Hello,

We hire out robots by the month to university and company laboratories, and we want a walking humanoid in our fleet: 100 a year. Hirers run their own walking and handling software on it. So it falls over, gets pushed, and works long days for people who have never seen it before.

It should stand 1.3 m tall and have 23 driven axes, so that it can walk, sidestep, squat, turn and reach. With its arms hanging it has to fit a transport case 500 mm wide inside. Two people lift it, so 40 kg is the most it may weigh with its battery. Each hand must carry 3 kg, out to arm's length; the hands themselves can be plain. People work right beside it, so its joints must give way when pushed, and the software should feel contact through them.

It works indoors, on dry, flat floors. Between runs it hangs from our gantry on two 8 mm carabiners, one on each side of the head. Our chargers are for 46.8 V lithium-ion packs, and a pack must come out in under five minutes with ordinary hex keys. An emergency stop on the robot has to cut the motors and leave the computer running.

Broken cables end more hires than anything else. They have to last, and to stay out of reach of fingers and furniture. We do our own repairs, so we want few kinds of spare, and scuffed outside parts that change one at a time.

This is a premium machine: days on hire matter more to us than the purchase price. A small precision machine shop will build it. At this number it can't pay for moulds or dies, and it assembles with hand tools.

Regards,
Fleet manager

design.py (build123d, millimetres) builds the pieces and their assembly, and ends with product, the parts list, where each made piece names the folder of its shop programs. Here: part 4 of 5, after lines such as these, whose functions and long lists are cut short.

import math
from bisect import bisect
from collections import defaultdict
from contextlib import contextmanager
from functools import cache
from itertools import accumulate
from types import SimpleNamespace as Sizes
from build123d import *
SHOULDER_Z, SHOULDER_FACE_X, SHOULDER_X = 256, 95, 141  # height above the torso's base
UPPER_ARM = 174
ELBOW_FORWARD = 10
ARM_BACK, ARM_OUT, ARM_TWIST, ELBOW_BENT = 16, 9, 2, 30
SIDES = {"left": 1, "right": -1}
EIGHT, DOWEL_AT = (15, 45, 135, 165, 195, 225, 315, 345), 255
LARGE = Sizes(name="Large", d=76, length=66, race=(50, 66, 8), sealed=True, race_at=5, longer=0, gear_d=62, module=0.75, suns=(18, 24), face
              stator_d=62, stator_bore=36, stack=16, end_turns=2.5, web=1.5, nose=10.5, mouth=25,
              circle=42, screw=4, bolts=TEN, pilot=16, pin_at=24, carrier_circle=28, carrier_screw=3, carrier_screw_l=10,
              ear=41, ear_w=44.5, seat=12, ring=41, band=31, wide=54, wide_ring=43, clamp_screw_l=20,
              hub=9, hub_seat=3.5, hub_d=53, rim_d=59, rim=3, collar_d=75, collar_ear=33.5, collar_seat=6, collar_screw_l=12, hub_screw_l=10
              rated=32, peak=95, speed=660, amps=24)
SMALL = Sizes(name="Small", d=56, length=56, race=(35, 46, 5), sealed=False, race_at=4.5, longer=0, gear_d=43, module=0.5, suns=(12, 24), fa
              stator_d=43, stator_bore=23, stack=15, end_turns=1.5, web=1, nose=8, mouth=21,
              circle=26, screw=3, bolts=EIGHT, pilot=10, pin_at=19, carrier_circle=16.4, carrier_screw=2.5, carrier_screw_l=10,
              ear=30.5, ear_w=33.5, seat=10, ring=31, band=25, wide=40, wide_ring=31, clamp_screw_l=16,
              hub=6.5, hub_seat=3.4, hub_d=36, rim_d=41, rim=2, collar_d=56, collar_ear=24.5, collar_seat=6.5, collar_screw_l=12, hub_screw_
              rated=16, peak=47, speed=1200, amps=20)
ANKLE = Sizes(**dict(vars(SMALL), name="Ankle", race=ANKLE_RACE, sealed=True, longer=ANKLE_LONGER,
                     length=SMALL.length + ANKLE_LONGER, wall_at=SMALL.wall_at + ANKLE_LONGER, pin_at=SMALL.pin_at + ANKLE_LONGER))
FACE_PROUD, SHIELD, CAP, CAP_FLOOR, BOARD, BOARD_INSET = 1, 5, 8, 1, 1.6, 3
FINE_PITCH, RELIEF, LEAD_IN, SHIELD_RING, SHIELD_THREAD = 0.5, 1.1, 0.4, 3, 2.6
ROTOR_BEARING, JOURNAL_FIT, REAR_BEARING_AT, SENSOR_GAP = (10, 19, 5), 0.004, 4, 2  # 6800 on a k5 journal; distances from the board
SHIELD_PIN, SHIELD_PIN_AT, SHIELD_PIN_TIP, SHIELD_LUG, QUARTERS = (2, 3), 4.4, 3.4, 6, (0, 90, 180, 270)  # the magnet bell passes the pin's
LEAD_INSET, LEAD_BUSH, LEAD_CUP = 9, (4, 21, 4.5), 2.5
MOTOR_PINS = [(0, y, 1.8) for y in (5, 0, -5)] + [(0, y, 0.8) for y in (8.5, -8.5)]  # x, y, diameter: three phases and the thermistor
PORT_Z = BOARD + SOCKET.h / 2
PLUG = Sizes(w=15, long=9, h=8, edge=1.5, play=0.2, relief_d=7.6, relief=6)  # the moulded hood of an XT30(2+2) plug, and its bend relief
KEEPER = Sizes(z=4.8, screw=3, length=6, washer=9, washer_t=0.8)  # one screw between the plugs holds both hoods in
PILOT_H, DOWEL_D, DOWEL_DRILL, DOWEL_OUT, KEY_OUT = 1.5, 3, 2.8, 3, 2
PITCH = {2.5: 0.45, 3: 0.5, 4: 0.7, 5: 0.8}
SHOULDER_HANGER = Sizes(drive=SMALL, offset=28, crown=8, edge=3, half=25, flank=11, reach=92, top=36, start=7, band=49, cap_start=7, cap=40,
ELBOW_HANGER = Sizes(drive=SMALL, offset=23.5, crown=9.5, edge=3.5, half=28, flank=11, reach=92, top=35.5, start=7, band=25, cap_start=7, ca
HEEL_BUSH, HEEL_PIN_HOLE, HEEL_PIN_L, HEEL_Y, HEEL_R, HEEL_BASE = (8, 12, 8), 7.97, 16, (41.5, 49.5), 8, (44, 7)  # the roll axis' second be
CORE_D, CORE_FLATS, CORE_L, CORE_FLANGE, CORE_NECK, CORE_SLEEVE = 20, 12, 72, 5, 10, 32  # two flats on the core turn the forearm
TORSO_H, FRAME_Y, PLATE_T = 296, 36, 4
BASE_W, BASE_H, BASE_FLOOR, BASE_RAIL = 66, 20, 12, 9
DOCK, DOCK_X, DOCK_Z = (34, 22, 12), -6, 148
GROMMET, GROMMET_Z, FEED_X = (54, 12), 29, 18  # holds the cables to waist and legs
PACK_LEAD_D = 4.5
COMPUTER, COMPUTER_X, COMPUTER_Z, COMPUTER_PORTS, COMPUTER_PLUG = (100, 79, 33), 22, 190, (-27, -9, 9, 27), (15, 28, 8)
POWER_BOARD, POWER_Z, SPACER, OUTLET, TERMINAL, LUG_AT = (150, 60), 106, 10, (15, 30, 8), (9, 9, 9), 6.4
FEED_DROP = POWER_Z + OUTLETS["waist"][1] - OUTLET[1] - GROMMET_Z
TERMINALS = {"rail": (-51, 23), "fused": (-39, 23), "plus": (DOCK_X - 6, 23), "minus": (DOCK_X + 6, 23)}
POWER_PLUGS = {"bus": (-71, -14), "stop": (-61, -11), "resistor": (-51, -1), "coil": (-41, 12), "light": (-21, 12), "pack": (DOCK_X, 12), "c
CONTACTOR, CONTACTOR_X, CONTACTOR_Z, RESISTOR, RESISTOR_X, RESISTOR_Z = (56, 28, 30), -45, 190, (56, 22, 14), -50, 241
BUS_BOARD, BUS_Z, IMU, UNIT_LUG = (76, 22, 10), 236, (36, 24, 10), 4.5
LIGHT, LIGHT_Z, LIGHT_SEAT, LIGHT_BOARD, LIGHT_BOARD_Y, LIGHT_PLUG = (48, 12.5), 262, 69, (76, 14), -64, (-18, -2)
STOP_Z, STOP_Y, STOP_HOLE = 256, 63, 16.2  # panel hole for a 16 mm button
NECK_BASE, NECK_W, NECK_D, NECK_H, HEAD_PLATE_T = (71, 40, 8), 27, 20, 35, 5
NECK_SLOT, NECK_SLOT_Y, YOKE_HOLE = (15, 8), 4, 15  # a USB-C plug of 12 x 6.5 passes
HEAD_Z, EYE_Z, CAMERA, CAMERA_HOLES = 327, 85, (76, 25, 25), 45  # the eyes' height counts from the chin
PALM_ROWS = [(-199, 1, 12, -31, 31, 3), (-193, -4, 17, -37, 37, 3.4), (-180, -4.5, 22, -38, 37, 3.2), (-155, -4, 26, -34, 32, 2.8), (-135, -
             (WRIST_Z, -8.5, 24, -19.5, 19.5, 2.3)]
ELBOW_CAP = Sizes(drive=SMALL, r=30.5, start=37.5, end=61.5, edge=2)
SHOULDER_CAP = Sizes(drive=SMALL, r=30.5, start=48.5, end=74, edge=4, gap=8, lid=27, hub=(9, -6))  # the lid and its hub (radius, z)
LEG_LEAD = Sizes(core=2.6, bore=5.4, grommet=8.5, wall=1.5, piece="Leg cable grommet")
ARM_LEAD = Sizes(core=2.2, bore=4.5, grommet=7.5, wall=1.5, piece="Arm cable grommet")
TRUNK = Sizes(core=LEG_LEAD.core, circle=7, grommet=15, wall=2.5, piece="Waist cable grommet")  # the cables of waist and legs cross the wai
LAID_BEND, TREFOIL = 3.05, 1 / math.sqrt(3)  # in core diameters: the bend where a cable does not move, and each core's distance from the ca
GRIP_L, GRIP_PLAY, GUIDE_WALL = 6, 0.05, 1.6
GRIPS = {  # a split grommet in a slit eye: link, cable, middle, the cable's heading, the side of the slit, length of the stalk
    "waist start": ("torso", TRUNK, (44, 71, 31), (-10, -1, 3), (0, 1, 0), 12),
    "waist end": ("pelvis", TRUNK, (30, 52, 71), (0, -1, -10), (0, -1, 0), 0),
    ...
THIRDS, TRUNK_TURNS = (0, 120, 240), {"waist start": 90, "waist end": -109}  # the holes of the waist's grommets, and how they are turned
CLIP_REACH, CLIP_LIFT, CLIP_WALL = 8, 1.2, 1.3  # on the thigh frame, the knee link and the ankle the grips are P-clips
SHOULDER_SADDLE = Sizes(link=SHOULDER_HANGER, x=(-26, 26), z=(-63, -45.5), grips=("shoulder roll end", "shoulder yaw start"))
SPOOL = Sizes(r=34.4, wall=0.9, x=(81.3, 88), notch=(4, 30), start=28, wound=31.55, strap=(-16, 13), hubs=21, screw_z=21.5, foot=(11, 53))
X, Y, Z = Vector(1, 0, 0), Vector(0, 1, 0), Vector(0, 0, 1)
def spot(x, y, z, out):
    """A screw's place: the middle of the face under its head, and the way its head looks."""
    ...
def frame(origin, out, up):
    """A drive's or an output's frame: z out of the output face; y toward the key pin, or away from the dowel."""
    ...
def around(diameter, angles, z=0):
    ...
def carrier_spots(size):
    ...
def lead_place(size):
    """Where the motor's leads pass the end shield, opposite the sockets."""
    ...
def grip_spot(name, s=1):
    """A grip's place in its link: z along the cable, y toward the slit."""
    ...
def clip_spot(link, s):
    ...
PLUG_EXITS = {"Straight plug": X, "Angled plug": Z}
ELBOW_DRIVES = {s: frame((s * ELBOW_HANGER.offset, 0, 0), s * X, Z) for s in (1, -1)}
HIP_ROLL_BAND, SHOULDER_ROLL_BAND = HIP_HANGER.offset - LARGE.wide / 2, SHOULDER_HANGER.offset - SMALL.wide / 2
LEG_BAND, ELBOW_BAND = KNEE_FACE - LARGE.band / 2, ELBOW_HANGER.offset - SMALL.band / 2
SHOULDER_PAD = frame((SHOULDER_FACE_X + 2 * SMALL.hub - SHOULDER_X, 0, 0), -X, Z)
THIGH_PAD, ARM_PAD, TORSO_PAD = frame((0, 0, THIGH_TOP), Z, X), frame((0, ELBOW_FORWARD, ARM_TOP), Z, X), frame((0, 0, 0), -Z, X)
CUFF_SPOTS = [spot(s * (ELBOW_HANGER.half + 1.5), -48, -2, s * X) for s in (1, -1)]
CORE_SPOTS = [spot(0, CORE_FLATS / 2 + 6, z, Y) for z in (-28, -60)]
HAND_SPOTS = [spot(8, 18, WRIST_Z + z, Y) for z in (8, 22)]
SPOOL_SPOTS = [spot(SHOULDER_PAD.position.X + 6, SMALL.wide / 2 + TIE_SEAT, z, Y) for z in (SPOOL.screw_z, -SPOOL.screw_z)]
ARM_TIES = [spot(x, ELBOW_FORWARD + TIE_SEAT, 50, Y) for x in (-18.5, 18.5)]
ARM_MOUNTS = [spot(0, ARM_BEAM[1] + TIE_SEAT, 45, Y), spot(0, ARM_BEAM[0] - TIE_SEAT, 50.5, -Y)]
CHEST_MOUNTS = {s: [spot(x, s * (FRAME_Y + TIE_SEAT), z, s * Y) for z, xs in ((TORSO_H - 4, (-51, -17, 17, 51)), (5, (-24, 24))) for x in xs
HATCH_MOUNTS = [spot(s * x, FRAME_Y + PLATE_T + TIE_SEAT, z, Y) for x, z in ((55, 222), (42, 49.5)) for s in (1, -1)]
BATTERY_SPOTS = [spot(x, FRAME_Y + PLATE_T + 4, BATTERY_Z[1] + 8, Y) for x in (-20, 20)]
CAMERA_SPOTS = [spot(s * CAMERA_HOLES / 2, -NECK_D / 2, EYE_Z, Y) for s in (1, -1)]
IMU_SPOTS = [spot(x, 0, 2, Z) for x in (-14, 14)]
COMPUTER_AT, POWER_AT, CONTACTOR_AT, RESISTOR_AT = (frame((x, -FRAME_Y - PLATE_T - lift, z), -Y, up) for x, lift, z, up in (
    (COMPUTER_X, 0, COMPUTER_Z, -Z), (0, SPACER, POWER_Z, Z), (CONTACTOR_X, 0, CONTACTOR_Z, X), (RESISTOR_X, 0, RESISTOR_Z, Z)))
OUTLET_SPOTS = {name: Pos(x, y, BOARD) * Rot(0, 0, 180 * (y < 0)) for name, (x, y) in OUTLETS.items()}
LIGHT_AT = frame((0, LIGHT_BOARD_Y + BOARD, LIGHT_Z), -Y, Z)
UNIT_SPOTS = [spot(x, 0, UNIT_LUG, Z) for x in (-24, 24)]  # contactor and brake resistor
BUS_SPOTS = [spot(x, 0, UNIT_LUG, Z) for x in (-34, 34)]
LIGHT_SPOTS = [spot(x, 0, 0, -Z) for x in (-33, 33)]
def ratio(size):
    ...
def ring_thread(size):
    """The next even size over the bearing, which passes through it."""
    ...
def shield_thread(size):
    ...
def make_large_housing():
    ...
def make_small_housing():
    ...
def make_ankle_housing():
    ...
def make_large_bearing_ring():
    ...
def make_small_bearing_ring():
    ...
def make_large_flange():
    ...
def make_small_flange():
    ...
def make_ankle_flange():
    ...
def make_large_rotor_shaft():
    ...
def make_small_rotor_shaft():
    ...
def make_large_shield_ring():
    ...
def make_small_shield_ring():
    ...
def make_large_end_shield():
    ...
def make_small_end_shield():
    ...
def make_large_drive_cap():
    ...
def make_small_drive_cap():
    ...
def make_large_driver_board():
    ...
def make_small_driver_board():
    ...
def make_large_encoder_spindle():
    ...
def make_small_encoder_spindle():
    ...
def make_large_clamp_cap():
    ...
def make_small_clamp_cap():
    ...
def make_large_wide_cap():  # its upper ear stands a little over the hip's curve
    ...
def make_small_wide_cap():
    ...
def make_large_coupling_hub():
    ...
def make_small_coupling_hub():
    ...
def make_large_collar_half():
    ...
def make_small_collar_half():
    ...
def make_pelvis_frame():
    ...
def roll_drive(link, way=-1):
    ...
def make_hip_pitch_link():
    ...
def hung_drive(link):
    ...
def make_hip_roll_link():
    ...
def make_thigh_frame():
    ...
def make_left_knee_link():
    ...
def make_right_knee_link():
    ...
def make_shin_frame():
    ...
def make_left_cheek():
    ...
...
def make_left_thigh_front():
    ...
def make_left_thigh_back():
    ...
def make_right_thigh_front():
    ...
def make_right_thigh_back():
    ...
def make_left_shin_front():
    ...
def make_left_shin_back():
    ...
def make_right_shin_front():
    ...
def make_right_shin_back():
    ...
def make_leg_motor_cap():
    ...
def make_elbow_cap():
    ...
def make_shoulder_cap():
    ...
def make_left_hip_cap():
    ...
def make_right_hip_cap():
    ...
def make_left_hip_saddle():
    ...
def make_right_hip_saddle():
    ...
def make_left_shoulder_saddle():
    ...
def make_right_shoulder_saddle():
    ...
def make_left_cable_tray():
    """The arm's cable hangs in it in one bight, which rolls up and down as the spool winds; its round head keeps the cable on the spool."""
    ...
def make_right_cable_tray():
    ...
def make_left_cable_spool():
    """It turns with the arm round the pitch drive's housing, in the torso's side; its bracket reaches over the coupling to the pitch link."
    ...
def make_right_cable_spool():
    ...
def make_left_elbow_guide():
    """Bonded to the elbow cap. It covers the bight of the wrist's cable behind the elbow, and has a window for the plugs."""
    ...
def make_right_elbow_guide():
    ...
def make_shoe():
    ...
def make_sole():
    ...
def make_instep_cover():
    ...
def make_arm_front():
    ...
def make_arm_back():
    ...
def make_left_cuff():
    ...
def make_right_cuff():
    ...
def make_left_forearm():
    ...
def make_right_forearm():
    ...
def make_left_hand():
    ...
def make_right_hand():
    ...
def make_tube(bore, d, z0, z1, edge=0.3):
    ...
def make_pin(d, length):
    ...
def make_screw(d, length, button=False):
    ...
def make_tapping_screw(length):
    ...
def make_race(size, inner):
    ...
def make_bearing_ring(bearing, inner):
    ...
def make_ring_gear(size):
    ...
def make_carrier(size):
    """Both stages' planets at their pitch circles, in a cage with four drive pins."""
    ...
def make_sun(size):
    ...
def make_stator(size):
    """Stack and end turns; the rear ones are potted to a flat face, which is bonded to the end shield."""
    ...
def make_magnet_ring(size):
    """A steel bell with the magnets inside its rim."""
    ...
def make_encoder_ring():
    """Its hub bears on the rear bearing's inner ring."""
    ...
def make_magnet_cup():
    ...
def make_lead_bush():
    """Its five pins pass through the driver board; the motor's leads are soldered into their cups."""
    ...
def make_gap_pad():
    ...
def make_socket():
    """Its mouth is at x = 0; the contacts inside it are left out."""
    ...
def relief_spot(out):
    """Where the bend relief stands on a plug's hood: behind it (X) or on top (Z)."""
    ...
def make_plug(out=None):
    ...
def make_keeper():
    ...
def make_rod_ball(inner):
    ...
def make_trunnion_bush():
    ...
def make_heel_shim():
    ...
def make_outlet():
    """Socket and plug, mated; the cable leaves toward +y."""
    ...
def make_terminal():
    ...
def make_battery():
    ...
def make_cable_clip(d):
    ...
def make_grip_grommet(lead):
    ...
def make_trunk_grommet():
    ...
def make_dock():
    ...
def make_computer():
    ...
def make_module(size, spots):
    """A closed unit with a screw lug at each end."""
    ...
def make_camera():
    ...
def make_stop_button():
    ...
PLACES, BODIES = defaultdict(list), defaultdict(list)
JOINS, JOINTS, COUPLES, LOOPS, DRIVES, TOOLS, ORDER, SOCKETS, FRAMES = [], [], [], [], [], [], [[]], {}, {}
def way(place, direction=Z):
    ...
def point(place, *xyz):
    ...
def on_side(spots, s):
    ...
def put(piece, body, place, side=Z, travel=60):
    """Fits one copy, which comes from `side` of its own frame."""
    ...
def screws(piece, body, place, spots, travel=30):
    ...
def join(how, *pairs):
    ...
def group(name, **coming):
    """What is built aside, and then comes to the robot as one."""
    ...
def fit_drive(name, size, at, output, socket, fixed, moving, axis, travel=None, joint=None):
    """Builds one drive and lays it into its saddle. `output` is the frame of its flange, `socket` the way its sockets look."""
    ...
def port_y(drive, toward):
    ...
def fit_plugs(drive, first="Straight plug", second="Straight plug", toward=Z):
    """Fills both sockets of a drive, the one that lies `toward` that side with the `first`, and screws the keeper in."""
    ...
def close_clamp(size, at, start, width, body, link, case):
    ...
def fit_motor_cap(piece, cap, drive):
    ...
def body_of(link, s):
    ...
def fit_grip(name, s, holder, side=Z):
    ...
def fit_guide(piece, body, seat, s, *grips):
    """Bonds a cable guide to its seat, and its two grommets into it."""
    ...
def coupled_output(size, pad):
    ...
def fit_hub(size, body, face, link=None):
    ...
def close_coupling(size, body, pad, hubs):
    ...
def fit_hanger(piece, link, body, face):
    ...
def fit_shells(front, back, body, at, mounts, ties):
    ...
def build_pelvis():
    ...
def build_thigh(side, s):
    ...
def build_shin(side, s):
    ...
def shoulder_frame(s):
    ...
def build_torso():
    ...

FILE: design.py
def build_arm(side, s):
    shoulder, yoke, arm, elbow, hand = (f"{side} {b}" for b in ("shoulder", "shoulder yoke", "upper arm", "forearm", "hand"))
    pitched = FRAMES[shoulder] = shoulder_frame(s)
    rolled = FRAMES[yoke] = pitched * Rot(0, -s * ARM_OUT, 0)
    upper = FRAMES[arm] = rolled * Rot(0, 0, -s * ARM_TWIST) * Pos(0, -ELBOW_FORWARD, -UPPER_ARM)
    bent = FRAMES[elbow] = upper * Rot(-ELBOW_BENT, 0, 0)
    wrist, at = bent * Pos(0, 0, -ELBOW_HANGER.reach), pitched * Rot(0, 90 - s * 90, 0)
    face, pad, core = rolled * frame((0, -SHOULDER_HANGER.offset, 0), -Y, Z), upper * ARM_PAD, wrist * frame((0, 0, 0), -Z, Y)
    put(f"{side.title()} cable spool", shoulder, pitched, s * X, 40)
    shoulder_hubs = [fit_hub(SMALL, shoulder, coupled_output(SMALL, at * SHOULDER_PAD))]
    with group(f"{side} arm", from_=[s, 0, 0], travel=40):
        link, drive = put("Shoulder pitch link", shoulder, at), at * roll_drive(SHOULDER_HANGER)
        shoulder_hubs.append(fit_hub(SMALL, shoulder, at * SHOULDER_PAD, link))
        case = fit_drive(f"{side} shoulder roll", SMALL, drive, face, way(pitched, -Z), shoulder, yoke, way(pitched, -s * Y), (-10 - ARM_OUT, 130 - ARM_OUT))
        close_clamp(SMALL, drive, SHOULDER_ROLL_BAND, SMALL.wide, shoulder, link, case)
        fit_plugs(f"{side} shoulder roll", "Angled plug", "Angled plug")
        link, drive = fit_hanger("Shoulder roll link", SHOULDER_HANGER, yoke, face), face * hung_drive(SHOULDER_HANGER)
        case = fit_drive(f"{side} shoulder yaw", SMALL, drive, coupled_output(SMALL, pad), way(rolled, Y), yoke, arm, way(rolled, -s * Z), (-150 - ARM_TWIST, 150 - ARM_TWIST))
        cap = close_clamp(SMALL, drive, SHOULDER_HANGER.cap_start, SMALL.wide, yoke, link, case)
        fit_motor_cap("Shoulder cap", SHOULDER_CAP, f"{side} shoulder roll")
        fit_grip("shoulder roll start", s, "Shoulder cap")
        fit_guide(f"{side.title()} shoulder cable saddle", yoke, cap, s, *SHOULDER_SADDLE.grips)
        fit_plugs(f"{side} shoulder yaw")
        hubs = [fit_hub(SMALL, arm, coupled_output(SMALL, pad))]
        with group(arm, from_=way(upper, -Z), travel=30):
            link = put("Upper arm frame", arm, upper)
            hubs.append(fit_hub(SMALL, arm, pad, link))
        close_coupling(SMALL, arm, pad, hubs)
        drive, face = upper * ELBOW_DRIVES[s], bent * ELBOW_DRIVES[s]
        case = fit_drive(f"{side} elbow", SMALL, drive, face, way(upper, Y), arm, elbow, way(upper, -X), (-ELBOW_BENT, 130 - ELBOW_BENT))
        close_clamp(SMALL, drive, ELBOW_BAND, SMALL.band, arm, link, case)
        fit_shells("Arm front", "Arm back", arm, upper, ARM_MOUNTS, ARM_TIES)
        cap = fit_motor_cap("Elbow cap", ELBOW_CAP, f"{side} elbow")
        fit_guide(f"{side.title()} elbow cable guide", arm, cap, s, "shoulder yaw end", "elbow start")
        fit_plugs(f"{side} elbow")
        link, drive = fit_hanger("Elbow link", ELBOW_HANGER, elbow, face), face * hung_drive(ELBOW_HANGER)
        case = fit_drive(f"{side} wrist", SMALL, drive, core, way(bent, Y), elbow, hand, way(bent, -s * Z), (-110, 110))
        close_clamp(SMALL, drive, ELBOW_HANGER.cap_start, SMALL.band, elbow, link, case)
        put(f"{side.title()} cuff", elbow, face, -Z, 70)
        for cuff_spot in CUFF_SPOTS:
            screws("Button screw M3x8", elbow, face, [cuff_spot])
        fit_grip("elbow end", s, f"{side.title()} cuff", -Z)
        fit_plugs(f"{side} wrist", "End plug", toward=-s * X)
        put("Forearm core", hand, core)
        screws("Screw M3x10", hand, core, around(SMALL.circle, EIGHT, CORE_FLANGE))
        put(f"{side.title()} forearm", hand, wrist, -Z, 90)
        screws("Screw M3x16", hand, wrist, CORE_SPOTS)
        TOOLS.append({"on": put(f"{side.title()} hand", hand, wrist, -Z, 40), "at": point(wrist, -s * 5, 0, PALM_ROWS[2][0]), "payload_kg": 3})
        screws("Long tapping screw", hand, wrist, on_side(HAND_SPOTS, s))
    close_coupling(SMALL, shoulder, at * SHOULDER_PAD, shoulder_hubs)
    screws("Button screw M3x8", shoulder, at, SPOOL_SPOTS, 40)
    fit_grip("shoulder pitch end", s, f"{side.title()} cable spool")


def close_torso():
    body, at = "torso", FRAMES["torso"]
    with group("chest", from_=[0, -1, 0], travel=100):
        cover = put("Chest cover", body, at)
        join("glue", (put("Light bar", body, at, Y, 100), cover))
        put("Light board", body, at * LIGHT_AT, -Z)
        screws("Tapping screw", body, at * LIGHT_AT, LIGHT_SPOTS)
    screws("Screw M3x8", body, at, CHEST_MOUNTS[-1])
    for side in SIDES:
        fit_plugs(f"{side} shoulder pitch", "Angled plug", "Angled plug")
    with group("back", from_=[0, 1, 0], travel=100):
        put("Back cover", body, at)
        put("Stop button", body, at * spot(0, STOP_Y, STOP_Z, Y))
        put("Stop button nut", body, at * spot(0, STOP_Y - 3, STOP_Z, -Y))
    screws("Screw M3x8", body, at, CHEST_MOUNTS[1])
    fit_grip("waist start", 1, "Back cover")
    put("Battery", body, at, Y, 110)
    screws("Screw M4x8", body, at, BATTERY_SPOTS)
    put("Battery hatch", body, at, Y)
    screws("Button screw M3x8", body, at, HATCH_MOUNTS)


def build_robot():
    build_pelvis()
    for side, s in SIDES.items():
        build_thigh(side, s)
        build_shin(side, s)
    build_torso()
    for side, s in SIDES.items():
        build_arm(side, s)
    close_torso()
    named = {joint["name"]: joint for joint in JOINTS}
    for side in SIDES:  # the hands hang beside the hips, so the arm moves away first
        named[f"{side} wrist"]["after"] = {f"{side} shoulder roll": 25}
        named[f"{side} hip roll"]["after"] = {f"{side} shoulder pitch": -130, f"{side} hip pitch": -60}


def copies(piece, shape):
    return [place * shape for place in PLACES[piece]]


# ================================================================ cables
def via(link, s, *corners):
    """Corners of a cable's way in a link's frame, given for the left side."""
    body = body_of(link, s)
    return [(body, Vector(point(FRAMES[body], s * x, y, z))) for x, y, z in corners]


def held(link, s, place, mouth, lead):
    """Where a cable leaves what holds it along z, and the first corner at `lead`, unless that is the mouth itself."""
    body = body_of(link, s)
    return [(body, Vector(point(FRAMES[body] * place, 0, 0, z))) for z in sorted({math.copysign(mouth, lead), lead}, key=abs)]


def trunk_hole(name, hole):
    return around(TRUNK.circle, [TRUNK_TURNS[name] + THIRDS[hole]])[0]


def grip(name, s, lead, hole=None):
    return held(GRIPS[name][0], s, grip_spot(name, s) * (Location() if hole is None else trunk_hole(name, hole)), GRIP_L / 4, lead)


def clip(link, s, lead):
    return held(link, s, clip_spot(link, s) * spot(0, CLIP_REACH, CLIP_LIFT, -s * X), GRIP_L / 2, lead)


def spool(s, lead):
    """Where the arm's cable begins to wind on its spool."""
    return held("shoulder", s, Rot(SPOOL.start, 0, 0) * Pos(s * (sum(SPOOL.x) / 2 - SHOULDER_X), SPOOL.wound, 0), 0.25, lead)


def port(name, toward, lead):
    """The end of the bend relief on the drive's plug that lies `toward` that side, and the first corner `lead` beyond it."""
    socket, y = SOCKETS[name], port_y(name, toward)
    relief = socket.rear * Pos(socket.size.mouth, y, PORT_Z) * relief_spot(PLUG_EXITS[socket.plugs[y]])
    return [(socket.body, Vector(point(relief, 0, 0, PLUG.relief + z))) for z in (0, lead)]


def header(name, lead=21):
    """An upright plug on the power board."""
    return [("torso", Vector(point(FRAMES["torso"] * POWER_AT, *POWER_PLUGS[name], BOARD + z))) for z in (0, lead)]


def outlet(name, lead):
    return [("torso", Vector(point(FRAMES["torso"] * POWER_AT * OUTLET_SPOTS[name], 0, OUTLET[1] + y, OUTLET[2] / 2))) for y in (0, lead)]


def terminal(name):
    x, y = TERMINALS[name]
    return [("torso", Vector(point(FRAMES["torso"] * POWER_AT, x, y + TERMINAL[1] / 2, BOARD + LUG_AT)))]


def computer_plug(k, lead):
    return [("torso", Vector(point(FRAMES["torso"] * COMPUTER_AT, COMPUTER_PORTS[k], -COMPUTER[1] / 2 - COMPUTER_PLUG[1] - y, 13))) for y in (0, lead)]


def rounded(radius, start, middle, end):
    """Runs straight between its corners, and rounds each by `radius`, or as widely as the next corners leave room for."""
    corners = start + middle + end[::-1]
    runs = [b - a for (_, a), (_, b) in zip(corners, corners[1:])]
    heads = [run.normalized() for run in runs]
    turns = [0, *(math.tan(math.radians(a.get_angle(b)) / 2) for a, b in zip(heads, heads[1:])), 0]
    rooms = [(run.length - 0.5) / max(a + b, 0.001) for run, a, b in zip(runs, turns, turns[1:])]
    through = [(*corners[0], heads[0])]
    for k, (body, corner) in enumerate(corners[1:-1]):
        lead = min(radius, *rooms[k:k + 2]) * turns[k + 1]
        through += [(body, corner - heads[k] * lead, heads[k]), (body, corner + heads[k + 1] * lead, heads[k + 1])] if lead > 0.01 else [(body, corner, heads[k])]
    return through + [(*corners[-1], heads[-1])]


def drawn(d, through, finish="black rubber"):
    return {"d": d, "finish": finish, "through": [[body, [round(v, 3) for v in at], [round(v, 4) for v in head]] for body, at, head in through]}


def cable(d, start, middle, end, finish="black rubber"):
    return drawn(d, rounded(LAID_BEND * d, start, middle, end), finish)


def laid(lead, start, middle, end):
    """From a plug to a grip on the same link: it does not move."""
    return rounded((LAID_BEND + TREFOIL) * lead.core, start, middle, end)


def loop(start, middle, end):
    """From grip to grip across a joint, in bends as wide as its corners allow."""
    return rounded(math.inf, start, middle, end)


def strands(through, offset):
    """Three ways that lie evenly round one, without twist; the first begins at `offset` from it."""
    ways, before = [[] for _ in THIRDS], through[0][2]
    for body, at, head in through:
        offset, before = offset - (before + head) * (offset.dot(head) / (1 + before.dot(head))), head
        for strand, angle in zip(ways, map(math.radians, THIRDS)):
            strand.append((body, at + offset * math.cos(angle) + head.cross(offset) * math.sin(angle), head))
    return ways


def chain(lead, *ways):
    """The three cores of one cable, from plug to plug."""
    through = [entry for entries in ways for entry in entries]
    return [drawn(lead.core, core) for core in strands(through, Plane((0, 0, 0), z_dir=through[0][2]).x_dir * TREFOIL * lead.core)]


def waist_cables():
    bight = loop(grip("waist start", 1, 10.5), via("torso", 1, (-35.5, 73.5, 65), (-56.5, 65.5, 20)) + via("pelvis", 1, (-21, 56.5, 120.5)), grip("waist end", 1, -25.5))
    trunk = strands(bight, grip("waist start", 1, GRIP_L, 0)[0][1] - bight[0][1])
    return [
        *chain(LEG_LEAD,
               laid(LEG_LEAD, outlet("left leg", FEED_DROP), via("torso", 1, (FEED_X, 50, GROMMET_Z), (52, 49, 22)), grip("waist start", 1, -17, 1)),
               trunk[1],
               laid(LEG_LEAD, grip("waist end", 1, 5.5, 1), via("pelvis", 1, (32.5, 47, 60), (17.5, 48, 10)), port("left hip pitch", -Z, 10.5))),
        *chain(LEG_LEAD,
               laid(LEG_LEAD, outlet("right leg", FEED_DROP), via("torso", 1, (-FEED_X, 54, GROMMET_Z), (31, 54, 31), (62, 52, 28)), grip("waist start", 1, -16, 0)),
               trunk[0],
               laid(LEG_LEAD, grip("waist end", 1, 12, 0), via("pelvis", 1, (24.5, 47, 53.5), (11.5, 48.5, 10.5), (6.5, 46, 3)), port("right hip pitch", -Z, 16.5))),
        *chain(LEG_LEAD,
               laid(LEG_LEAD, outlet("waist", FEED_DROP), via("torso", 1, (0, 51, GROMMET_Z), (19, 48, 40.5), (58, 51, 35)), grip("waist start", 1, -12.5, 2)),
               trunk[2],
               laid(LEG_LEAD, grip("waist end", 1, 7.5, 2), [], port("waist", X, 10.5))),
    ]


def leg_cables(side, s):
    return [
        *chain(LEG_LEAD,
               laid(LEG_LEAD, port(f"{side} hip pitch", Z, 13.5), via("pelvis", s, (3, 48.5, 24.5), (3, 47, 67), (6, 74, 68.5)), grip("hip pitch start", s, -7)),
               loop(grip("hip pitch start", s, 15), via("pelvis", s, (7, 60, -24), (37, 28, -63)) + via("hip", s, (-47, 41, 14)), grip("hip pitch end", s, -20)),
               laid(LEG_LEAD, grip("hip pitch end", s, 14), [], port(f"{side} hip roll", -s * X, 19))),
        *chain(LEG_LEAD,
               laid(LEG_LEAD, port(f"{side} hip roll", s * X, 10), [], grip("hip roll start", s, -1.5)),
               loop(grip("hip roll start", s, 15), via("hip", s, (-56, 52, 21)) + via("hip yoke", s, (17, 52, 37)), grip("hip roll end", s, -28)),
               laid(LEG_LEAD, grip("hip roll end", s, 1.5), [], port(f"{side} hip yaw", -s * X, 12))),
        *chain(LEG_LEAD,
               laid(LEG_LEAD, port(f"{side} hip yaw", s * X, 14.5), [], grip("hip yaw start", s, -14)),
               loop(grip("hip yaw start", s, 16), via("hip yoke", s, (-31, 59, -117), (-39, 71, -157)) + via("thigh", s, (6, 45, 126)), grip("hip yaw end", s, -12)),
               laid(LEG_LEAD, grip("hip yaw end", s, 5), via("thigh", s, (5, 27, 78.5), (-12, 34, 55)), port(f"{side} knee", Y, 7.5))),
        *chain(LEG_LEAD,
               laid(LEG_LEAD, port(f"{side} knee", -Y, 9), [], clip("thigh", s, -13)),
               loop(clip("thigh", s, 19), via("thigh", s, (-18, 33, 136), (-20, 2, 164), (-21, -20, 156), (-21, -38, 122), (-22, -20, 33)), clip("shin", s, -18)),
               laid(LEG_LEAD, clip("shin", s, 12.5), via("shin", s, (-30, 42.5, -73)), port(f"{side} ankle pitch", Z, 19))),
        *chain(ARM_LEAD,
               laid(ARM_LEAD, port(f"{side} ankle pitch", -Z, 14.5), via("shin", s, (-33.5, 39, -141)), grip("ankle start", s, -12)),
               loop(grip("ankle start", s, 22.5), via("shin", s, (34, 17.5, -162), (30, 20, -190.5), (5.5, 23, -208.5), (-39, 27, -215.5)), clip("ankle", s, 18)),
               laid(ARM_LEAD, clip("ankle", s, -19), via("ankle", s, (-34, 43, -13), (-18, 45, 22)), port(f"{side} ankle roll", -s * X, 5))),
    ]


def arm_cables(side, s):
    return [
        *chain(ARM_LEAD,
               laid(ARM_LEAD, outlet(f"{side} arm", 11),
                    via("torso", s, (80, -52, 193), (83, -48, 212), (84, -33, 216), (49, -23, 221), (30, 3, 229)),
                    port(f"{side} shoulder pitch", Z, 10))),
        *chain(ARM_LEAD,
               laid(ARM_LEAD, port(f"{side} shoulder pitch", -Z, 11), via("torso", s, (26, 27.5, 230.5)), grip("shoulder pitch start", s, -9)),
               loop(grip("shoulder pitch start", s, 82),
                    via("torso", s, (84.5, -20, 121), (84.5, -21, 225)) + via("shoulder", s, (-56.5, -33, 7), (-56.5, -28, 15), (-56.5, -18, 33)),
                    spool(s, 19)),
               laid(ARM_LEAD, spool(s, -0.25), [], grip("shoulder pitch end", s, -17)),
               laid(ARM_LEAD, grip("shoulder pitch end", s, 5.5), via("shoulder", s, (-31.5, 38.5, -12.5), (-25, 41.5, -23.5)), port(f"{side} shoulder roll", -s * X, 10))),
        *chain(ARM_LEAD,
               laid(ARM_LEAD, port(f"{side} shoulder roll", s * X, 15.8), [], grip("shoulder roll start", s, -1.5)),
               loop(grip("shoulder roll start", s, 23), via("shoulder", s, (-23, 50, 7)) + via("shoulder yoke", s, (20, 50, 25)), grip("shoulder roll end", s, -16)),
               laid(ARM_LEAD, grip("shoulder roll end", s, 1.5), [], port(f"{side} shoulder yaw", s * X, 14))),
        *chain(ARM_LEAD,
               laid(ARM_LEAD, port(f"{side} shoulder yaw", -s * X, 30), [], grip("shoulder yaw start", s, -13)),
               loop(grip("shoulder yaw start", s, 11), via("shoulder yoke", s, (28, 42, -84)) + via("upper arm", s, (20, 49, 60)), grip("shoulder yaw end", s, -11)),
               laid(ARM_LEAD, grip("shoulder yaw end", s, 7.5), [], port(f"{side} elbow", Z, 25.5))),
        *chain(ARM_LEAD,
               laid(ARM_LEAD, port(f"{side} elbow", -Z, 9), via("upper arm", s, (-31.5, 43.5, -41)), grip("elbow start", s, -14)),
               loop(grip("elbow start", s, 24.5), via("upper arm", s, (-24.5, 57, 84.5)) + via("forearm", s, (22, 24.5, 28)), grip("elbow end", s, -9)),
               laid(ARM_LEAD, grip("elbow end", s, 1.5), [], port(f"{side} wrist", s * X, 14))),
    ]

def torso_cables():
    at = lambda *corners: via("torso", 1, *corners)
    lug, pack, posts = -FRAME_Y - PLATE_T - SPACER - BOARD - LUG_AT, DOCK_Z - 5, CONTACTOR_Z - CONTACTOR[0] / 2 + 8
    bus, (light_x, light_z) = BUS_BOARD[2] - FRAME_Y, (LIGHT_PLUG[0], LIGHT_Z + LIGHT_PLUG[1])
    x = {name: place[0] for name, place in TERMINALS.items()}
    return [
        *(cable(PACK_LEAD_D, at((x[name], -FRAME_Y, DOCK_Z), (x[name], lug, DOCK_Z)), [], terminal(name), finish) for name, finish in (("plus", "red rubber"), ("minus", "black rubber"))),
        *(cable(PACK_LEAD_D, at((x[name], lug, posts)), [], terminal(name), "red rubber") for name in ("fused", "rail")),
        cable(2.5, at((DOCK_X, -FRAME_Y, pack), (DOCK_X, -72, pack)), [], header("pack")),
        cable(2.5, at((CONTACTOR_X, -66, posts), (CONTACTOR_X, -66, posts - 15)), [], header("coil")),
        cable(3, at((-64, -50, RESISTOR_Z - RESISTOR[1] / 2), (-64, -50, 214)), at((-63, -72, 192)), header("resistor")),
        cable(3, header("computer"), at((60, -72, 160), (72, -62, 240), (72, -53, 269)), computer_plug(0, 11.5)),
        cable(3, computer_plug(1, 10.5), at((24, -8, 268)), at((20, bus, BUS_Z), (20, -8, BUS_Z))),
        cable(3, computer_plug(2, 10.5), at((0, NECK_SLOT_Y, 268), (0, NECK_SLOT_Y, 350), (22, NECK_SLOT_Y, 368), (24, -36, 370)), at((24, -36, HEAD_Z + EYE_Z - CAMERA[1] / 2))),
        cable(3, computer_plug(3, 14), at((-27.5, -53, 271.5), (-27.5, -53, 254), (-26, -68, 238), (-26, -68, 75), (-28, -58, 45), (-28, 0, 45), (-6, 0, 45)), at((-6, 0, BASE_FLOOR + IMU[2]))),
        cable(3, at((-20, bus, BUS_Z), (-20, -8, BUS_Z)), at((-28, -8, 260), (-38, -50, 260), (-77, -66, 250), (-77, -70, 130)), header("bus")),
        cable(2.5, header("light"), at((-19, -70, 215), (-18, -45, 240)), at((light_x, LIGHT_BOARD_Y + BOARD, light_z), (light_x, -45, light_z))),
        cable(3, header("stop"), at((-70, -72, 135), (-66, -72, 225), (-56, -68, 256), (-54, -48, 270), (-34, -46, 268), (-28, 0, 268), (0, 15, STOP_Z)), at((0, STOP_Y - 22, STOP_Z))),
    ]


def harness():
    cables = torso_cables() + waist_cables()
    for side, s in SIDES.items():
        cables += leg_cables(side, s) + arm_cables(side, s)
    for socket in SOCKETS.values():
        for x, y, d in MOTOR_PINS:  # from the stator into the lead bush's cups
            ends = [[(socket.body, Vector(point(socket.rear * lead_place(socket.size), x, y, z - SHIELD)))] for z in (0, LEAD_CUP)]
            cables.append(cable(d, ends[0], [], ends[1]))
    return cables


# ================================================================ the list of pieces
AL6061, AL7075 = "aluminium 6061-T6", "aluminium 7075-T6"
BRIGHT, BLACK, GREY, DARK = "aluminium", "black anodised", "#cbcbcb plastic", "#333333 plastic"
LARGE_MOTOR = "frameless outer-rotor motor 6216 with thermistor, 48 V, 1.8 N m rated, 5.3 N m peak"
SMALL_MOTOR = "frameless outer-rotor motor 4315 with thermistor, 48 V, 0.65 N m rated, 1.9 N m peak"
LARGE_GEARS, SMALL_GEARS = (f"two-stage planetary gearbox set {s.gear_d} mm, {ratio(s)}:1, {s.peak} N m peak" for s in (LARGE, SMALL))


def made(folder, material, finish, **more):
    return {"folder": folder, "material": material, "finish": finish, **more}


def bought(name, finish, grams, **more):
    return {"bought": name, "finish": finish, "grams": grams, **more}


def thread(male, d, z0, z1, pitch=FINE_PITCH):
    return {"male": male, "d": d, "pitch": pitch, "from": [0, 0, z0], "to": [0, 0, z1]}


def tapped_thread(place, d, start, end):
    return {"male": False, "d": d, "pitch": PITCH[d], "from": point(place, 0, 0, -start), "to": point(place, 0, 0, -end)}


def housing_threads(size):
    end = CAP - size.length
    return [thread(False, ring_thread(size), -FACE_PROUD, -size.race_at), thread(False, shield_thread(size), end, end + SHIELD_RING)]


def carrier_threads(size):
    return [tapped_thread(p, size.carrier_screw, size.carrier_screw_l - 4, size.carrier_screw_l + 2) for p in carrier_spots(size)]


def pose(seconds, waist=0, left=(), right=()):
    axes = ("hip pitch", "hip roll", "hip yaw", "knee", "ankle pitch", "ankle roll", "shoulder pitch", "shoulder roll", "shoulder yaw", "elbow", "wrist")
    angles = {f"{side} {axis}": angle for side, values in (("left", left), ("right", right)) for axis, angle in zip(axes, values or [0] * len(axes))}
    return {"move": {"waist": waist, **angles}, "seconds": seconds}


SWING, STANCE = (-50, 0, 0, 85, -20, 0, 20, 3, 0, 0, 0), (0, 0, 0, 0, 0, 0, -50, 3, 0, 35, 0)
SIDE_STEP, BALANCE = (-25, 28, 25, 50, 25, 12, -16, 65, 0, 0, 0), (0, 0, 0, 0, 0, 0, -16, 75, -85, 65, 70)
CARRY = (0, 0, 0, 0, 0, 0, -60, 0, 10, 25, -85)

if __name__ == "__main__":
    build_robot()
    assembly = Compound(children=[
        *copies("Large housing", make_large_housing()),  # Large housing
        *copies("Large bearing ring", make_large_bearing_ring()),  # Large bearing ring
        *copies("Large end shield", make_large_end_shield()),  # Large end shield
        *copies("Large shield ring", make_large_shield_ring()),  # Large shield ring
        *copies("Large flange", make_large_flange()),  # Large flange
        *copies("Large coupling hub", make_large_coupling_hub()),  # Large coupling hub
        *copies("Large rotor shaft", make_large_rotor_shaft()),  # Large rotor shaft
        *copies("Large encoder spindle", make_large_encoder_spindle()),  # Large encoder spindle
        *copies("Large drive cap", make_large_drive_cap()),  # Large drive cap
        *copies("Large driver board", make_large_driver_board()),  # Large driver board
        *copies("Large clamp cap", make_large_clamp_cap()),  # Large clamp cap
        *copies("Large wide cap", make_large_wide_cap()),  # Large wide cap
        *copies("Large collar half", make_large_collar_half()),  # Large collar half
        *copies("Small housing", make_small_housing()),  # Small housing
        *copies("Small bearing ring", make_small_bearing_ring()),  # Small bearing ring
        *copies("Small end shield", make_small_end_shield()),  # Small end shield
        *copies("Small shield ring", make_small_shield_ring()),  # Small shield ring
        *copies("Small flange", make_small_flange()),  # Small flange
        *copies("Small coupling hub", make_small_coupling_hub()),  # Small coupling hub
        *copies("Small rotor shaft", make_small_rotor_shaft()),  # Small rotor shaft
        *copies("Small encoder spindle", make_small_encoder_spindle()),  # Small encoder spindle
        *copies("Small drive cap", make_small_drive_cap()),  # Small drive cap
        *copies("Small driver board", make_small_driver_board()),  # Small driver board
        *copies("Small clamp cap", make_small_clamp_cap()),  # Small clamp cap
        *copies("Small wide cap", make_small_wide_cap()),  # Small wide cap
        *copies("Small collar half", make_small_collar_half()),  # Small collar half
        *copies("Ankle housing", make_ankle_housing()),  # Ankle housing
        *copies("Ankle flange", make_ankle_flange()),  # Ankle flange
        *copies("Pelvis frame", make_pelvis_frame()),  # Pelvis frame
        *copies("Hip pitch link", make_hip_pitch_link()),  # Hip pitch link
        *copies("Hip roll link", make_hip_roll_link()),  # Hip roll link
        *copies("Thigh frame", make_thigh_frame()),  # Thigh frame
        *copies("Left knee link", make_left_knee_link()),  # Left knee link
        *copies("Right knee link", make_right_knee_link()),  # Right knee link
        *copies("Shin frame", make_shin_frame()),  # Shin frame
        *copies("Left cheek", make_left_cheek()),  # Left cheek
        *copies("Right cheek", make_right_cheek()),  # Right cheek
        *copies("Ankle saddle", make_ankle_saddle()),  # Ankle saddle
        *copies("Ankle strap", make_ankle_strap()),  # Ankle strap
        *copies("Foot bracket", make_foot_bracket()),  # Foot bracket
        *copies("Heel bracket", make_heel_bracket()),  # Heel bracket
        *copies("Foot plate", make_foot_plate()),  # Foot plate
        *copies("Head plate", make_head_plate()),  # Head plate
        *copies("Crank", make_crank()),  # Crank
        *copies("Rod pin", make_rod_pin()),  # Rod pin
        *copies("Left rod", make_left_rod()),  # Left rod
        *copies("Right rod", make_right_rod()),  # Right rod
        *copies("Shoulder pitch link", make_shoulder_pitch_link()),  # Shoulder pitch link
        *copies("Shoulder roll link", make_shoulder_roll_link()),  # Shoulder roll link
        *copies("Upper arm frame", make_upper_arm_frame()),  # Upper arm frame
        *copies("Elbow link", make_elbow_link()),  # Elbow link
        *copies("Forearm core", make_forearm_core()),  # Forearm core
        *copies("Shoulder yoke", make_shoulder_yoke()),  # Shoulder yoke
        *copies("Torso base", make_torso_base()),  # Torso base
        *copies("Front plate", make_front_plate()),  # Front plate
        *copies("Back plate", make_back_plate()),  # Back plate
        *copies("Side plate", make_side_plate()),  # Side plate
        *copies("Battery shelf", make_battery_shelf()),  # Battery shelf
        *copies("Lifting lug", make_lifting_lug()),  # Lifting lug
        *copies("Neck", make_neck()),  # Neck
        *copies("Power board", make_power_board()),  # Power board
        *copies("Light board", make_light_board()),  # Light board
        *copies("Face shell", make_face_shell()),  # Face shell
        *copies("Head back", make_head_back()),  # Head back
        *copies("Chest cover", make_chest_cover()),  # Chest cover
        *copies("Back cover", make_back_cover()),  # Back cover
        *copies("Battery hatch", make_battery_hatch()),  # Battery hatch
        *copies("Pelvis front", make_pelvis_front()),  # Pelvis front
        *copies("Pelvis back", make_pelvis_back()),  # Pelvis back
        *copies("Left thigh front", make_left_thigh_front()),  # Left thigh front
        *copies("Left thigh back", make_left_thigh_back()),  # Left thigh back
        *copies("Right thigh front", make_right_thigh_front()),  # Right thigh front
        *copies("Right thigh back", make_right_thigh_back()),  # Right thigh back
        *copies("Left shin front", make_left_shin_front()),  # Left shin front
        *copies("Left shin back", make_left_shin_back()),  # Left shin back
        *copies("Right shin front", make_right_shin_front()),  # Right shin front
        *copies("Right shin back", make_right_shin_back()),  # Right shin back
        *copies("Leg motor cap", make_leg_motor_cap()),  # Leg motor cap
        *copies("Elbow cap", make_elbow_cap()),  # Elbow cap
        *copies("Shoulder cap", make_shoulder_cap()),  # Shoulder cap
        *copies("Left hip cap", make_left_hip_cap()),  # Left hip cap
        *copies("Right hip cap", make_right_hip_cap()),  # Right hip cap
        *copies("Left hip cable saddle", make_left_hip_saddle()),  # Left hip cable saddle
        *copies("Right hip cable saddle", make_right_hip_saddle()),  # Right hip cable saddle
        *copies("Left shoulder cable saddle", make_left_shoulder_saddle()),  # Left shoulder cable saddle
        *copies("Right shoulder cable saddle", make_right_shoulder_saddle()),  # Right shoulder cable saddle
        *copies("Left cable tray", make_left_cable_tray()),  # Left cable tray
        *copies("Right cable tray", make_right_cable_tray()),  # Right cable tray
        *copies("Left cable spool", make_left_cable_spool()),  # Left cable spool
        *copies("Right cable spool", make_right_cable_spool()),  # Right cable spool
        *copies("Left elbow cable guide", make_left_elbow_guide()),  # Left elbow cable guide
        *copies("Right elbow cable guide", make_right_elbow_guide()),  # Right elbow cable guide
        *copies("Instep cover", make_instep_cover()),  # Instep cover
        *copies("Arm front", make_arm_front()),  # Arm front
        *copies("Arm back", make_arm_back()),  # Arm back
        *copies("Left cuff", make_left_cuff()),  # Left cuff
        *copies("Right cuff", make_right_cuff()),  # Right cuff
        *copies("Left forearm", make_left_forearm()),  # Left forearm
        *copies("Right forearm", make_right_forearm()),  # Right forearm
        *copies("Left hand", make_left_hand()),  # Left hand
        *copies("Right hand", make_right_hand()),  # Right hand
        *copies("Shoe", make_shoe()),  # Shoe
        *copies("Visor", make_visor()),  # Visor
        *copies("Light bar", make_light_bar()),  # Light bar
        *copies("Sole", make_sole()),  # Sole
        *copies("Cable grommet", make_cable_grommet()),  # Cable grommet
        *copies("Large ring gear", make_ring_gear(LARGE)),  # Large ring gear
        *copies("Large carrier", make_carrier(LARGE)),  # Large carrier
        *copies("Large sun", make_sun(LARGE)),  # Large sun
        *copies("Large outer race", make_race(LARGE, False)),  # Large outer race
        *copies("Large inner race", make_race(LARGE, True)),  # Large inner race
        *copies("Large stator", make_stator(LARGE)),  # Large stator
        *copies("Large magnet ring", make_magnet_ring(LARGE)),  # Large magnet ring
        *copies("Small ring gear", make_ring_gear(SMALL)),  # Small ring gear
        *copies("Small carrier", make_carrier(SMALL)),  # Small carrier
        *copies("Small sun", make_sun(SMALL)),  # Small sun
        *copies("Small outer race", make_race(SMALL, False)),  # Small outer race
        *copies("Small inner race", make_race(SMALL, True)),  # Small inner race
        *copies("Small stator", make_stator(SMALL)),  # Small stator
        *copies("Small magnet ring", make_magnet_ring(SMALL)),  # Small magnet ring
        *copies("Ankle outer race", make_race(ANKLE, False)),  # Ankle outer race
        *copies("Ankle inner race", make_race(ANKLE, True)),  # Ankle inner race
        *copies("Rotor bearing outer", make_bearing_ring(ROTOR_BEARING, False)),  # Rotor bearing outer
        *copies("Rotor bearing inner", make_bearing_ring(ROTOR_BEARING, True)),  # Rotor bearing inner
        *copies("Trunnion bush", make_trunnion_bush()),  # Trunnion bush
        *copies("Rotor encoder ring", make_encoder_ring()),  # Rotor encoder ring
        *copies("Output encoder magnet", make_magnet_cup()),  # Output encoder magnet
        *copies("Drive socket", make_socket()),  # Drive socket
        *copies("Straight plug", make_plug(PLUG_EXITS["Straight plug"])),  # Straight plug
        *copies("Angled plug", make_plug(PLUG_EXITS["Angled plug"])),  # Angled plug
        *copies("End plug", make_plug()),  # End plug
        *copies("Plug keeper", make_keeper()),  # Plug keeper
        *copies("Rod eye ring", make_rod_ball(False)),  # Rod eye ring
        *copies("Rod eye ball", make_rod_ball(True)),  # Rod eye ball
        *copies("Battery", make_battery()),  # Battery
        *copies("Computer", make_computer()),  # Computer
        *copies("Bus board", make_module(BUS_BOARD, BUS_SPOTS)),  # Bus board
        *copies("Inertial sensor", make_module(IMU, IMU_SPOTS)),  # Inertial sensor
        *copies("Camera", make_camera()),  # Camera
        *copies("Stop button", make_stop_button()),  # Stop button
        *copies("Stop button nut", make_tube(16, 21, 0, 4)),  # Stop button nut
        *copies("Lead bush", make_lead_bush()),  # Lead bush
        *copies("Thermal pad", make_gap_pad()),  # Thermal pad
        *copies("Contactor", make_module(CONTACTOR, UNIT_SPOTS)),  # Contactor
        *copies("Brake resistor", make_module(RESISTOR, UNIT_SPOTS)),  # Brake resistor
        *copies("Chain outlet", make_outlet()),  # Chain outlet
        *copies("Board terminal", make_terminal()),  # Board terminal
        *copies("Arm cable grommet", make_grip_grommet(ARM_LEAD)),  # Arm cable grommet
        *copies("Leg cable grommet", make_grip_grommet(LEG_LEAD)),  # Leg cable grommet
        *copies("Waist cable grommet", make_trunk_grommet()),  # Waist cable grommet
        *copies("Heel shim", make_heel_shim()),  # Heel shim
        *copies("Heel bush", make_tube(HEEL_BUSH[0] + 0.08, HEEL_BUSH[1], 0, HEEL_BUSH[2])),  # Heel bush
        *copies("Heel pin", make_pin(HEEL_BUSH[0], HEEL_PIN_L)),  # Heel pin
        *copies("Pack connector", make_dock()),  # Pack connector
        *copies("Cable clamp", make_cable_clip(LEG_LEAD.bore)),  # Cable clamp
        *copies("Ankle cable clamp", make_cable_clip(ARM_LEAD.bore)),  # Ankle cable clamp
        *copies("Spacer", make_tube(3.2, 6, 0, SPACER, 0.1)),  # Spacer
        *copies("Dowel 2x3", make_pin(*SHIELD_PIN)),  # Dowel 2x3
        *copies("Dowel 3x8", make_pin(DOWEL_D, 8)),  # Dowel 3x8
        *copies("Dowel 3x10", make_pin(DOWEL_D, 10)),  # Dowel 3x10
        *copies("Dowel 3x12", make_pin(DOWEL_D, 12)),  # Dowel 3x12
        *copies("Dowel 3x16", make_pin(DOWEL_D, 16)),  # Dowel 3x16
        *copies("Screw M2.5x10", make_screw(2.5, 10)),  # Screw M2.5x10
        *copies("Screw M3x8", make_screw(3, 8)),  # Screw M3x8
        *copies("Screw M3x10", make_screw(3, 10)),  # Screw M3x10
        *copies("Screw M3x12", make_screw(3, 12)),  # Screw M3x12
        *copies("Screw M3x16", make_screw(3, 16)),  # Screw M3x16
        *copies("Screw M3x20", make_screw(3, 20)),  # Screw M3x20
        *copies("Screw M4x8", make_screw(4, 8)),  # Screw M4x8
        *copies("Screw M4x10", make_screw(4, 10)),  # Screw M4x10
        *copies("Screw M4x12", make_screw(4, 12)),  # Screw M4x12
        *copies("Screw M4x14", make_screw(4, 14)),  # Screw M4x14
        *copies("Screw M4x20", make_screw(4, 20)),  # Screw M4x20
        *copies("Button screw M3x8", make_screw(3, 8, button=True)),  # Button screw M3x8
        *copies("Button screw M5x8", make_screw(5, 8, button=True)),  # Button screw M5x8
        *copies("Tapping screw", make_tapping_screw(9.5)),  # Tapping screw
        *copies("Long tapping screw", make_tapping_screw(13)),  # Long tapping screw
    ])
    product = {
        "name": "Humanoid robot, 23 axes",
        "yearly": 100,
        "pieces": {
            "Large housing": made("large_housing", AL6061, BLACK, threads=housing_threads(LARGE)),
            "Large bearing ring": made("large_bearing_ring", AL6061, BLACK, threads=[thread(True, ring_thread(LARGE), -FACE_PROUD, -LARGE.race_at)]),
            "Large end shield": made("large_end_shield", AL6061, BRIGHT),
            "Large shield ring": made("large_shield_ring", AL6061, BRIGHT, threads=[thread(True, shield_thread(LARGE), 0, -SHIELD_RING)]),
            "Large flange": made("large_flange", AL7075, BRIGHT),
            "Large coupling hub": made("large_coupling_hub", AL7075, BRIGHT),
            "Large rotor shaft": made("large_rotor_shaft", "alloy steel 42CrMo4", "blackened steel"),
            "Large encoder spindle": made("large_encoder_spindle", "stainless steel 304", "stainless steel"),
            "Large drive cap": made("large_drive_cap", AL6061, BLACK),
            "Large driver board": made("large_driver_board", "FR4", "green plastic"),
            "Large clamp cap": made("large_clamp_cap", AL6061, BRIGHT),
            "Large wide cap": made("large_wide_cap", AL6061, BRIGHT),
            "Large collar half": made("large_collar_half", AL6061, BRIGHT),
            "Small housing": made("small_housing", AL6061, BLACK, threads=housing_threads(SMALL)),
            "Small bearing ring": made("small_bearing_ring", AL6061, BLACK, threads=[thread(True, ring_thread(SMALL), -FACE_PROUD, -SMALL.race_at)]),
            "Small end shield": made("small_end_shield", AL6061, BRIGHT),
            "Small shield ring": made("small_shield_ring", AL6061, BRIGHT, threads=[thread(True, shield_thread(SMALL), 0, -SHIELD_RING)]),
            "Small flange": made("small_flange", AL7075, BRIGHT),
            "Small coupling hub": made("small_coupling_hub", AL7075, BRIGHT),
            "Small rotor shaft": made("small_rotor_shaft", "alloy steel 42CrMo4", "blackened steel"),
            "Small encoder spindle": made("small_encoder_spindle", "stainless steel 304", "stainless steel"),
            "Small drive cap": made("small_drive_cap", AL6061, BLACK),
            "Small driver board": made("small_driver_board", "FR4", "green plastic"),
            "Small clamp cap": made("small_clamp_cap", AL6061, BRIGHT),
            "Small wide cap": made("small_wide_cap", AL6061, BRIGHT),
            "Small collar half": made("small_collar_half", AL6061, BRIGHT),
            "Ankle housing": made("ankle_housing", AL6061, BLACK, threads=housing_threads(ANKLE)),
            "Ankle flange": made("ankle_flange", AL7075, BRIGHT),
            "Pelvis frame": made("pelvis_frame", AL7075, BRIGHT),
            "Hip pitch link": made("hip_pitch_link", AL7075, BRIGHT),
            "Hip roll link": made("hip_roll_link", AL7075, BRIGHT),
            "Thigh frame": made("thigh_frame", AL7075, BRIGHT),
            "Left knee link": made("left_knee_link", AL7075, BRIGHT),
            "Right knee link": made("right_knee_link", AL7075, BRIGHT),
            "Shin frame": made("shin_frame", AL7075, BRIGHT),
            "Left cheek": made("left_cheek", AL7075, BRIGHT),
            "Right cheek": made("right_cheek", AL7075, BRIGHT),
            "Ankle saddle": made("ankle_saddle", AL7075, BRIGHT),
            "Ankle strap": made("ankle_strap", AL7075, BRIGHT),
            "Foot bracket": made("foot_bracket", AL7075, BRIGHT),
            "Heel bracket": made("heel_bracket", AL7075, BRIGHT),
            "Foot plate": made("foot_plate", AL7075, BRIGHT),
            "Head plate": made("head_plate", AL7075, BRIGHT),
            "Crank": made("crank", AL7075, BLACK),
            "Rod pin": made("rod_pin", "alloy steel 42CrMo4", "blackened steel"),
            "Left rod": made("left_rod", AL7075, BLACK),
            "Right rod": made("right_rod", AL7075, BLACK),
            "Shoulder pitch link": made("shoulder_pitch_link", AL6061, BRIGHT),
            "Shoulder roll link": made("shoulder_roll_link", AL6061, BRIGHT),
            "Upper arm frame": made("upper_arm_frame", AL6061, BRIGHT),
            "Elbow link": made("elbow_link", AL6061, BRIGHT),
            "Forearm core": made("forearm_core", AL6061, BRIGHT),
            "Shoulder yoke": made("shoulder_yoke", AL6061, BRIGHT),
            "Torso base": made("torso_base", AL6061, BRIGHT),
            "Front plate": made("front_plate", AL6061, BRIGHT),
            "Back plate": made("back_plate", AL6061, BRIGHT),
            "Side plate": made("side_plate", AL6061, BRIGHT),
            "Battery shelf": made("battery_shelf", AL6061, BRIGHT),
            "Lifting lug": made("lifting_lug", AL6061, BRIGHT),
            "Neck": made("neck", AL6061, BRIGHT),
            "Power board": made("power_board", "FR4", "green plastic"),
            "Light board": made("light_board", "FR4", "green plastic"),
            "Face shell": made("face_shell", "PA12", GREY),
            "Head back": made("head_back", "PA12", GREY),
            "Chest cover": made("chest_cover", "PA12", GREY),
            "Back cover": made("back_cover", "PA12", GREY),
            "Battery hatch": made("battery_hatch", "PA12", GREY),
            "Pelvis front": made("pelvis_front", "PA12", GREY),
            "Pelvis back": made("pelvis_back", "PA12", GREY),
            "Left thigh front": made("left_thigh_front", "PA12", GREY),
            "Left thigh back": made("left_thigh_back", "PA12", GREY),
            "Right thigh front": made("right_thigh_front", "PA12", GREY),
            "Right thigh back": made("right_thigh_back", "PA12", GREY),
            "Left shin front": made("left_shin_front", "PA12", GREY),
            "Left shin back": made("left_shin_back", "PA12", GREY),
            "Right shin front": made("right_shin_front", "PA12", GREY),
            "Right shin back": made("right_shin_back", "PA12", GREY),
            "Leg motor cap": made("leg_motor_cap", "PA12", GREY),
            "Elbow cap": made("elbow_cap", "PA12", GREY),
            "Shoulder cap": made("shoulder_cap", "PA12", GREY),
            "Left hip cap": made("left_hip_cap", "PA12", GREY),
            "Right hip cap": made("right_hip_cap", "PA12", GREY),
            "Left hip cable saddle": made("left_hip_saddle", "PA12", GREY),
            "Right hip cable saddle": made("right_hip_saddle", "PA12", GREY),
            "Left shoulder cable saddle": made("left_shoulder_saddle", "PA12", GREY),
            "Right shoulder cable saddle": made("right_shoulder_saddle", "PA12", GREY),
            "Left cable tray": made("left_cable_tray", "PA12", GREY),
            "Right cable tray": made("right_cable_tray", "PA12", GREY),
            "Left cable spool": made("left_cable_spool", "PA12", GREY),
            "Right cable spool": made("right_cable_spool", "PA12", GREY),
            "Left elbow cable guide": made("left_elbow_guide", "PA12", GREY),
            "Right elbow cable guide": made("right_elbow_guide", "PA12", GREY),
            "Instep cover": made("instep_cover", "PA12", GREY),
            "Arm front": made("arm_front", "PA12", GREY),
            "Arm back": made("arm_back", "PA12", GREY),
            "Left cuff": made("left_cuff", "PA12", GREY),
            "Right cuff": made("right_cuff", "PA12", GREY),
            "Left forearm": made("left_forearm", "PA12", GREY),
            "Right forearm": made("right_forearm", "PA12", GREY),
            "Left hand": made("left_hand", "PA12", DARK),
            "Right hand": made("right_hand", "PA12", DARK),
            "Shoe": made("shoe", "PA12", DARK),
            "Visor": made("visor", "resin", "#38383a plastic"),
            "Light bar": made("light_bar", "resin", "#10f0f5 plastic"),
            "Sole": made("sole", "rubber", "black rubber"),
            "Cable grommet": made("cable_grommet", "rubber", "black rubber"),
            "Large ring gear": bought(LARGE_GEARS, "steel", 75),
            "Large carrier": bought(LARGE_GEARS, "steel", 175, threads=carrier_threads(LARGE)),
            "Large sun": bought(LARGE_GEARS, "steel", 6),
            "Large outer race": bought("crossed-roller bearing CRBS 508 UU, 50 x 66 x 8", "steel", 45),
            "Large inner race": bought("crossed-roller bearing CRBS 508 UU, 50 x 66 x 8", "steel", 35),
            "Large stator": bought(LARGE_MOTOR, "copper", 225),
            "Large magnet ring": bought(LARGE_MOTOR, "steel", 130),
            "Small ring gear": bought(SMALL_GEARS, "steel", 38),
            "Small carrier": bought(SMALL_GEARS, "steel", 70, threads=carrier_threads(SMALL)),
            "Small sun": bought(SMALL_GEARS, "steel", 1.8),
            "Small outer race": bought("crossed-roller bearing CRBT 355, 35 x 46 x 5", "steel", 13),
            "Small inner race": bought("crossed-roller bearing CRBT 355, 35 x 46 x 5", "steel", 11),
            "Small stator": bought(SMALL_MOTOR, "copper", 111),
            "Small magnet ring": bought(SMALL_MOTOR, "steel", 63),
            "Ankle outer race": bought("double-row angular contact ball bearing 3807-2RS, 35 x 47 x 10", "steel", 23),
            "Ankle inner race": bought("double-row angular contact ball bearing 3807-2RS, 35 x 47 x 10", "steel", 17),
            "Rotor bearing outer": {"bought": "BEARING 6800"},
            "Rotor bearing inner": {"bought": "BEARING 6800"},
            "Trunnion bush": bought("flanged plain bush, PTFE on bronze, 12 x 14 x 7", "bronze", 3),
            "Rotor encoder ring": bought("multipole ring magnet on a steel hub, 16 x 8.5 x 2", "steel", 1.7),
            "Output encoder magnet": bought("diametrically magnetised encoder magnet 4 x 2 in a holder for a 2.5 mm shaft", "steel", 0.5),
            "Drive socket": bought("keyed right-angle board connector XT30PW(2+2)-M, 2 power and 2 signal contacts, 500 V 30 A", "black plastic", 1.8),
            "Straight plug": bought("keyed cable connector XT30(2+2)-F with moulded hood and straight bend relief, 500 V 30 A", "black plastic", 2.5),
            "Angled plug": bought("keyed cable connector XT30(2+2)-F with moulded hood and angled bend relief, 500 V 30 A", "black plastic", 2.5),
            "End plug": bought("bus terminator of 120 ohm in a keyed connector XT30(2+2)-F with closed hood", "black plastic", 2),
            "Plug keeper": bought("button head screw M3x6 with captive washer of 9 mm", "zinc steel", 0.9,
                                  threads=[thread(True, KEEPER.screw, 0, KEEPER.washer_t - KEEPER.length, PITCH[KEEPER.screw])]),
            "Rod eye ring": bought("spherical plain bearing GE 8 C, 8 x 16 x 8", "steel", 3),
            "Rod eye ball": bought("spherical plain bearing GE 8 C, 8 x 16 x 8", "steel", 5),
            "Battery": bought("lithium-ion battery pack 13S3P, 46.8 V 9 Ah 60 A, with BMS protection, thermistor, SMBus gauge, charging socket and main switch", "black plastic", 2500),
            "Computer": bought("Jetson Orin NX computer on its carrier, with heat sink and fan, 12 V 25 W", "black plastic", 180),
            "Bus board": bought("USB to five-channel RS-485 module, 5 V 1 W", "green plastic", 25),
            "Inertial sensor": bought("inertial sensor IMU, USB, 5 V 0.3 W", "black plastic", 15),
            "Camera": bought("stereo depth camera with two M7 lenses and a dot projector, USB, 5 V 3.5 W", "black plastic", 72,
                             threads=[tapped_thread(p, 3, HEAD_PLATE_T + SPACER, HEAD_PLATE_T + SPACER + 6.5) for p in CAMERA_SPOTS]),
            "Stop button": bought("emergency stop switch 16 mm, latching, two normally closed contacts, 30 V 1 A", "red plastic", 20, threads=[thread(True, 16, 0, -11, 1)]),
            "Stop button nut": bought("ring nut M16x1", "black plastic", 1, threads=[thread(False, 16, 0, 4, 1)]),
            "Lead bush": bought("insulating cable bush of high-temperature nylon with five tinned solder pins, 3 x 30 A and 2 signal", "white plastic", 1.5),
            "Thermal pad": bought("soft self-adhesive thermal pad 7 x 34 x 2, 6 W/m K", "grey rubber", 1.4, material="silicone"),
            "Contactor": bought("DC contactor 80 V 80 A, double break, with mirror contact, coil 12 V 2 W", "black plastic", 110),
            "Brake resistor": bought("aluminium-housed brake resistor 10 ohm, 500 J a pulse", "aluminium", 30),
            "Chain outlet": bought("keyed right-angle board connector with its plug, 2 power and 2 signal contacts, 80 V 40 A", "yellow plastic", 8),
            "Board terminal": bought("M4 screw terminal for boards, 80 A, with its ring lug", "brass", 6),
            "Arm cable grommet": bought("split rubber grommet, strain relief sleeve 4.5 x 7.5 x 6", "black rubber", 0.2, material="rubber"),
            "Leg cable grommet": bought("split rubber grommet, strain relief sleeve 5.4 x 8.5 x 6", "black rubber", 0.25, material="rubber"),
            "Waist cable grommet": bought("split rubber grommet, strain relief insert of 15 mm with three holes of 5.4", "black rubber", 0.8, material="rubber"),
            "Heel shim": bought("laminated shim 44 x 8 x 0.5, peels in leaves of 0.025", "stainless steel", 1.3),
            "Heel bush": bought("sintered bronze plain bush 8 x 12 x 8", "bronze", 3.3),
            "Heel pin": {"bought": "ISO2338 8x16"},
            "Pack connector": bought("blind-mate connector, two power poles of 60 V 60 A and three signal contacts", "black plastic", 15),
            "Cable clamp": bought("nylon cable clamp, P-clip strain relief for 5.5 mm cable", "black plastic", 0.5),
            "Ankle cable clamp": bought("nylon cable clamp, P-clip strain relief for 4.5 mm cable", "black plastic", 0.4),
            "Spacer": bought("nylon spacer 6 x 3.2 x 10", "white plastic", 0.2),
            "Dowel 2x3": {"bought": "ISO2338 2x3"},
            "Dowel 3x8": {"bought": "ISO2338 3x8"},
            "Dowel 3x10": {"bought": "ISO2338 3x10"},
            "Dowel 3x12": {"bought": "ISO2338 3x12"},
            "Dowel 3x16": {"bought": "ISO2338 3x16"},
            "Screw M2.5x10": {"bought": "ISO4762 M2.5x10", "finish": "zinc steel"},
            "Screw M3x8": {"bought": "ISO4762 M3x8", "finish": "zinc steel"},
            "Screw M3x10": {"bought": "ISO4762 M3x10", "finish": "zinc steel"},

            "Screw M3x12": {"bought": "ISO4762 M3x12", "finish": "zinc steel"},
            "Screw M3x16": {"bought": "ISO4762 M3x16", "finish": "zinc steel"},
            "Screw M3x20": {"bought": "ISO4762 M3x20", "finish": "zinc steel"},
            "Screw M4x8": {"bought": "ISO4762 M4x8", "finish": "zinc steel"},
            "Screw M4x10": {"bought": "ISO4762 M4x10", "finish": "zinc steel"},
            "Screw M4x12": {"bought": "ISO4762 M4x12", "finish": "zinc steel"},
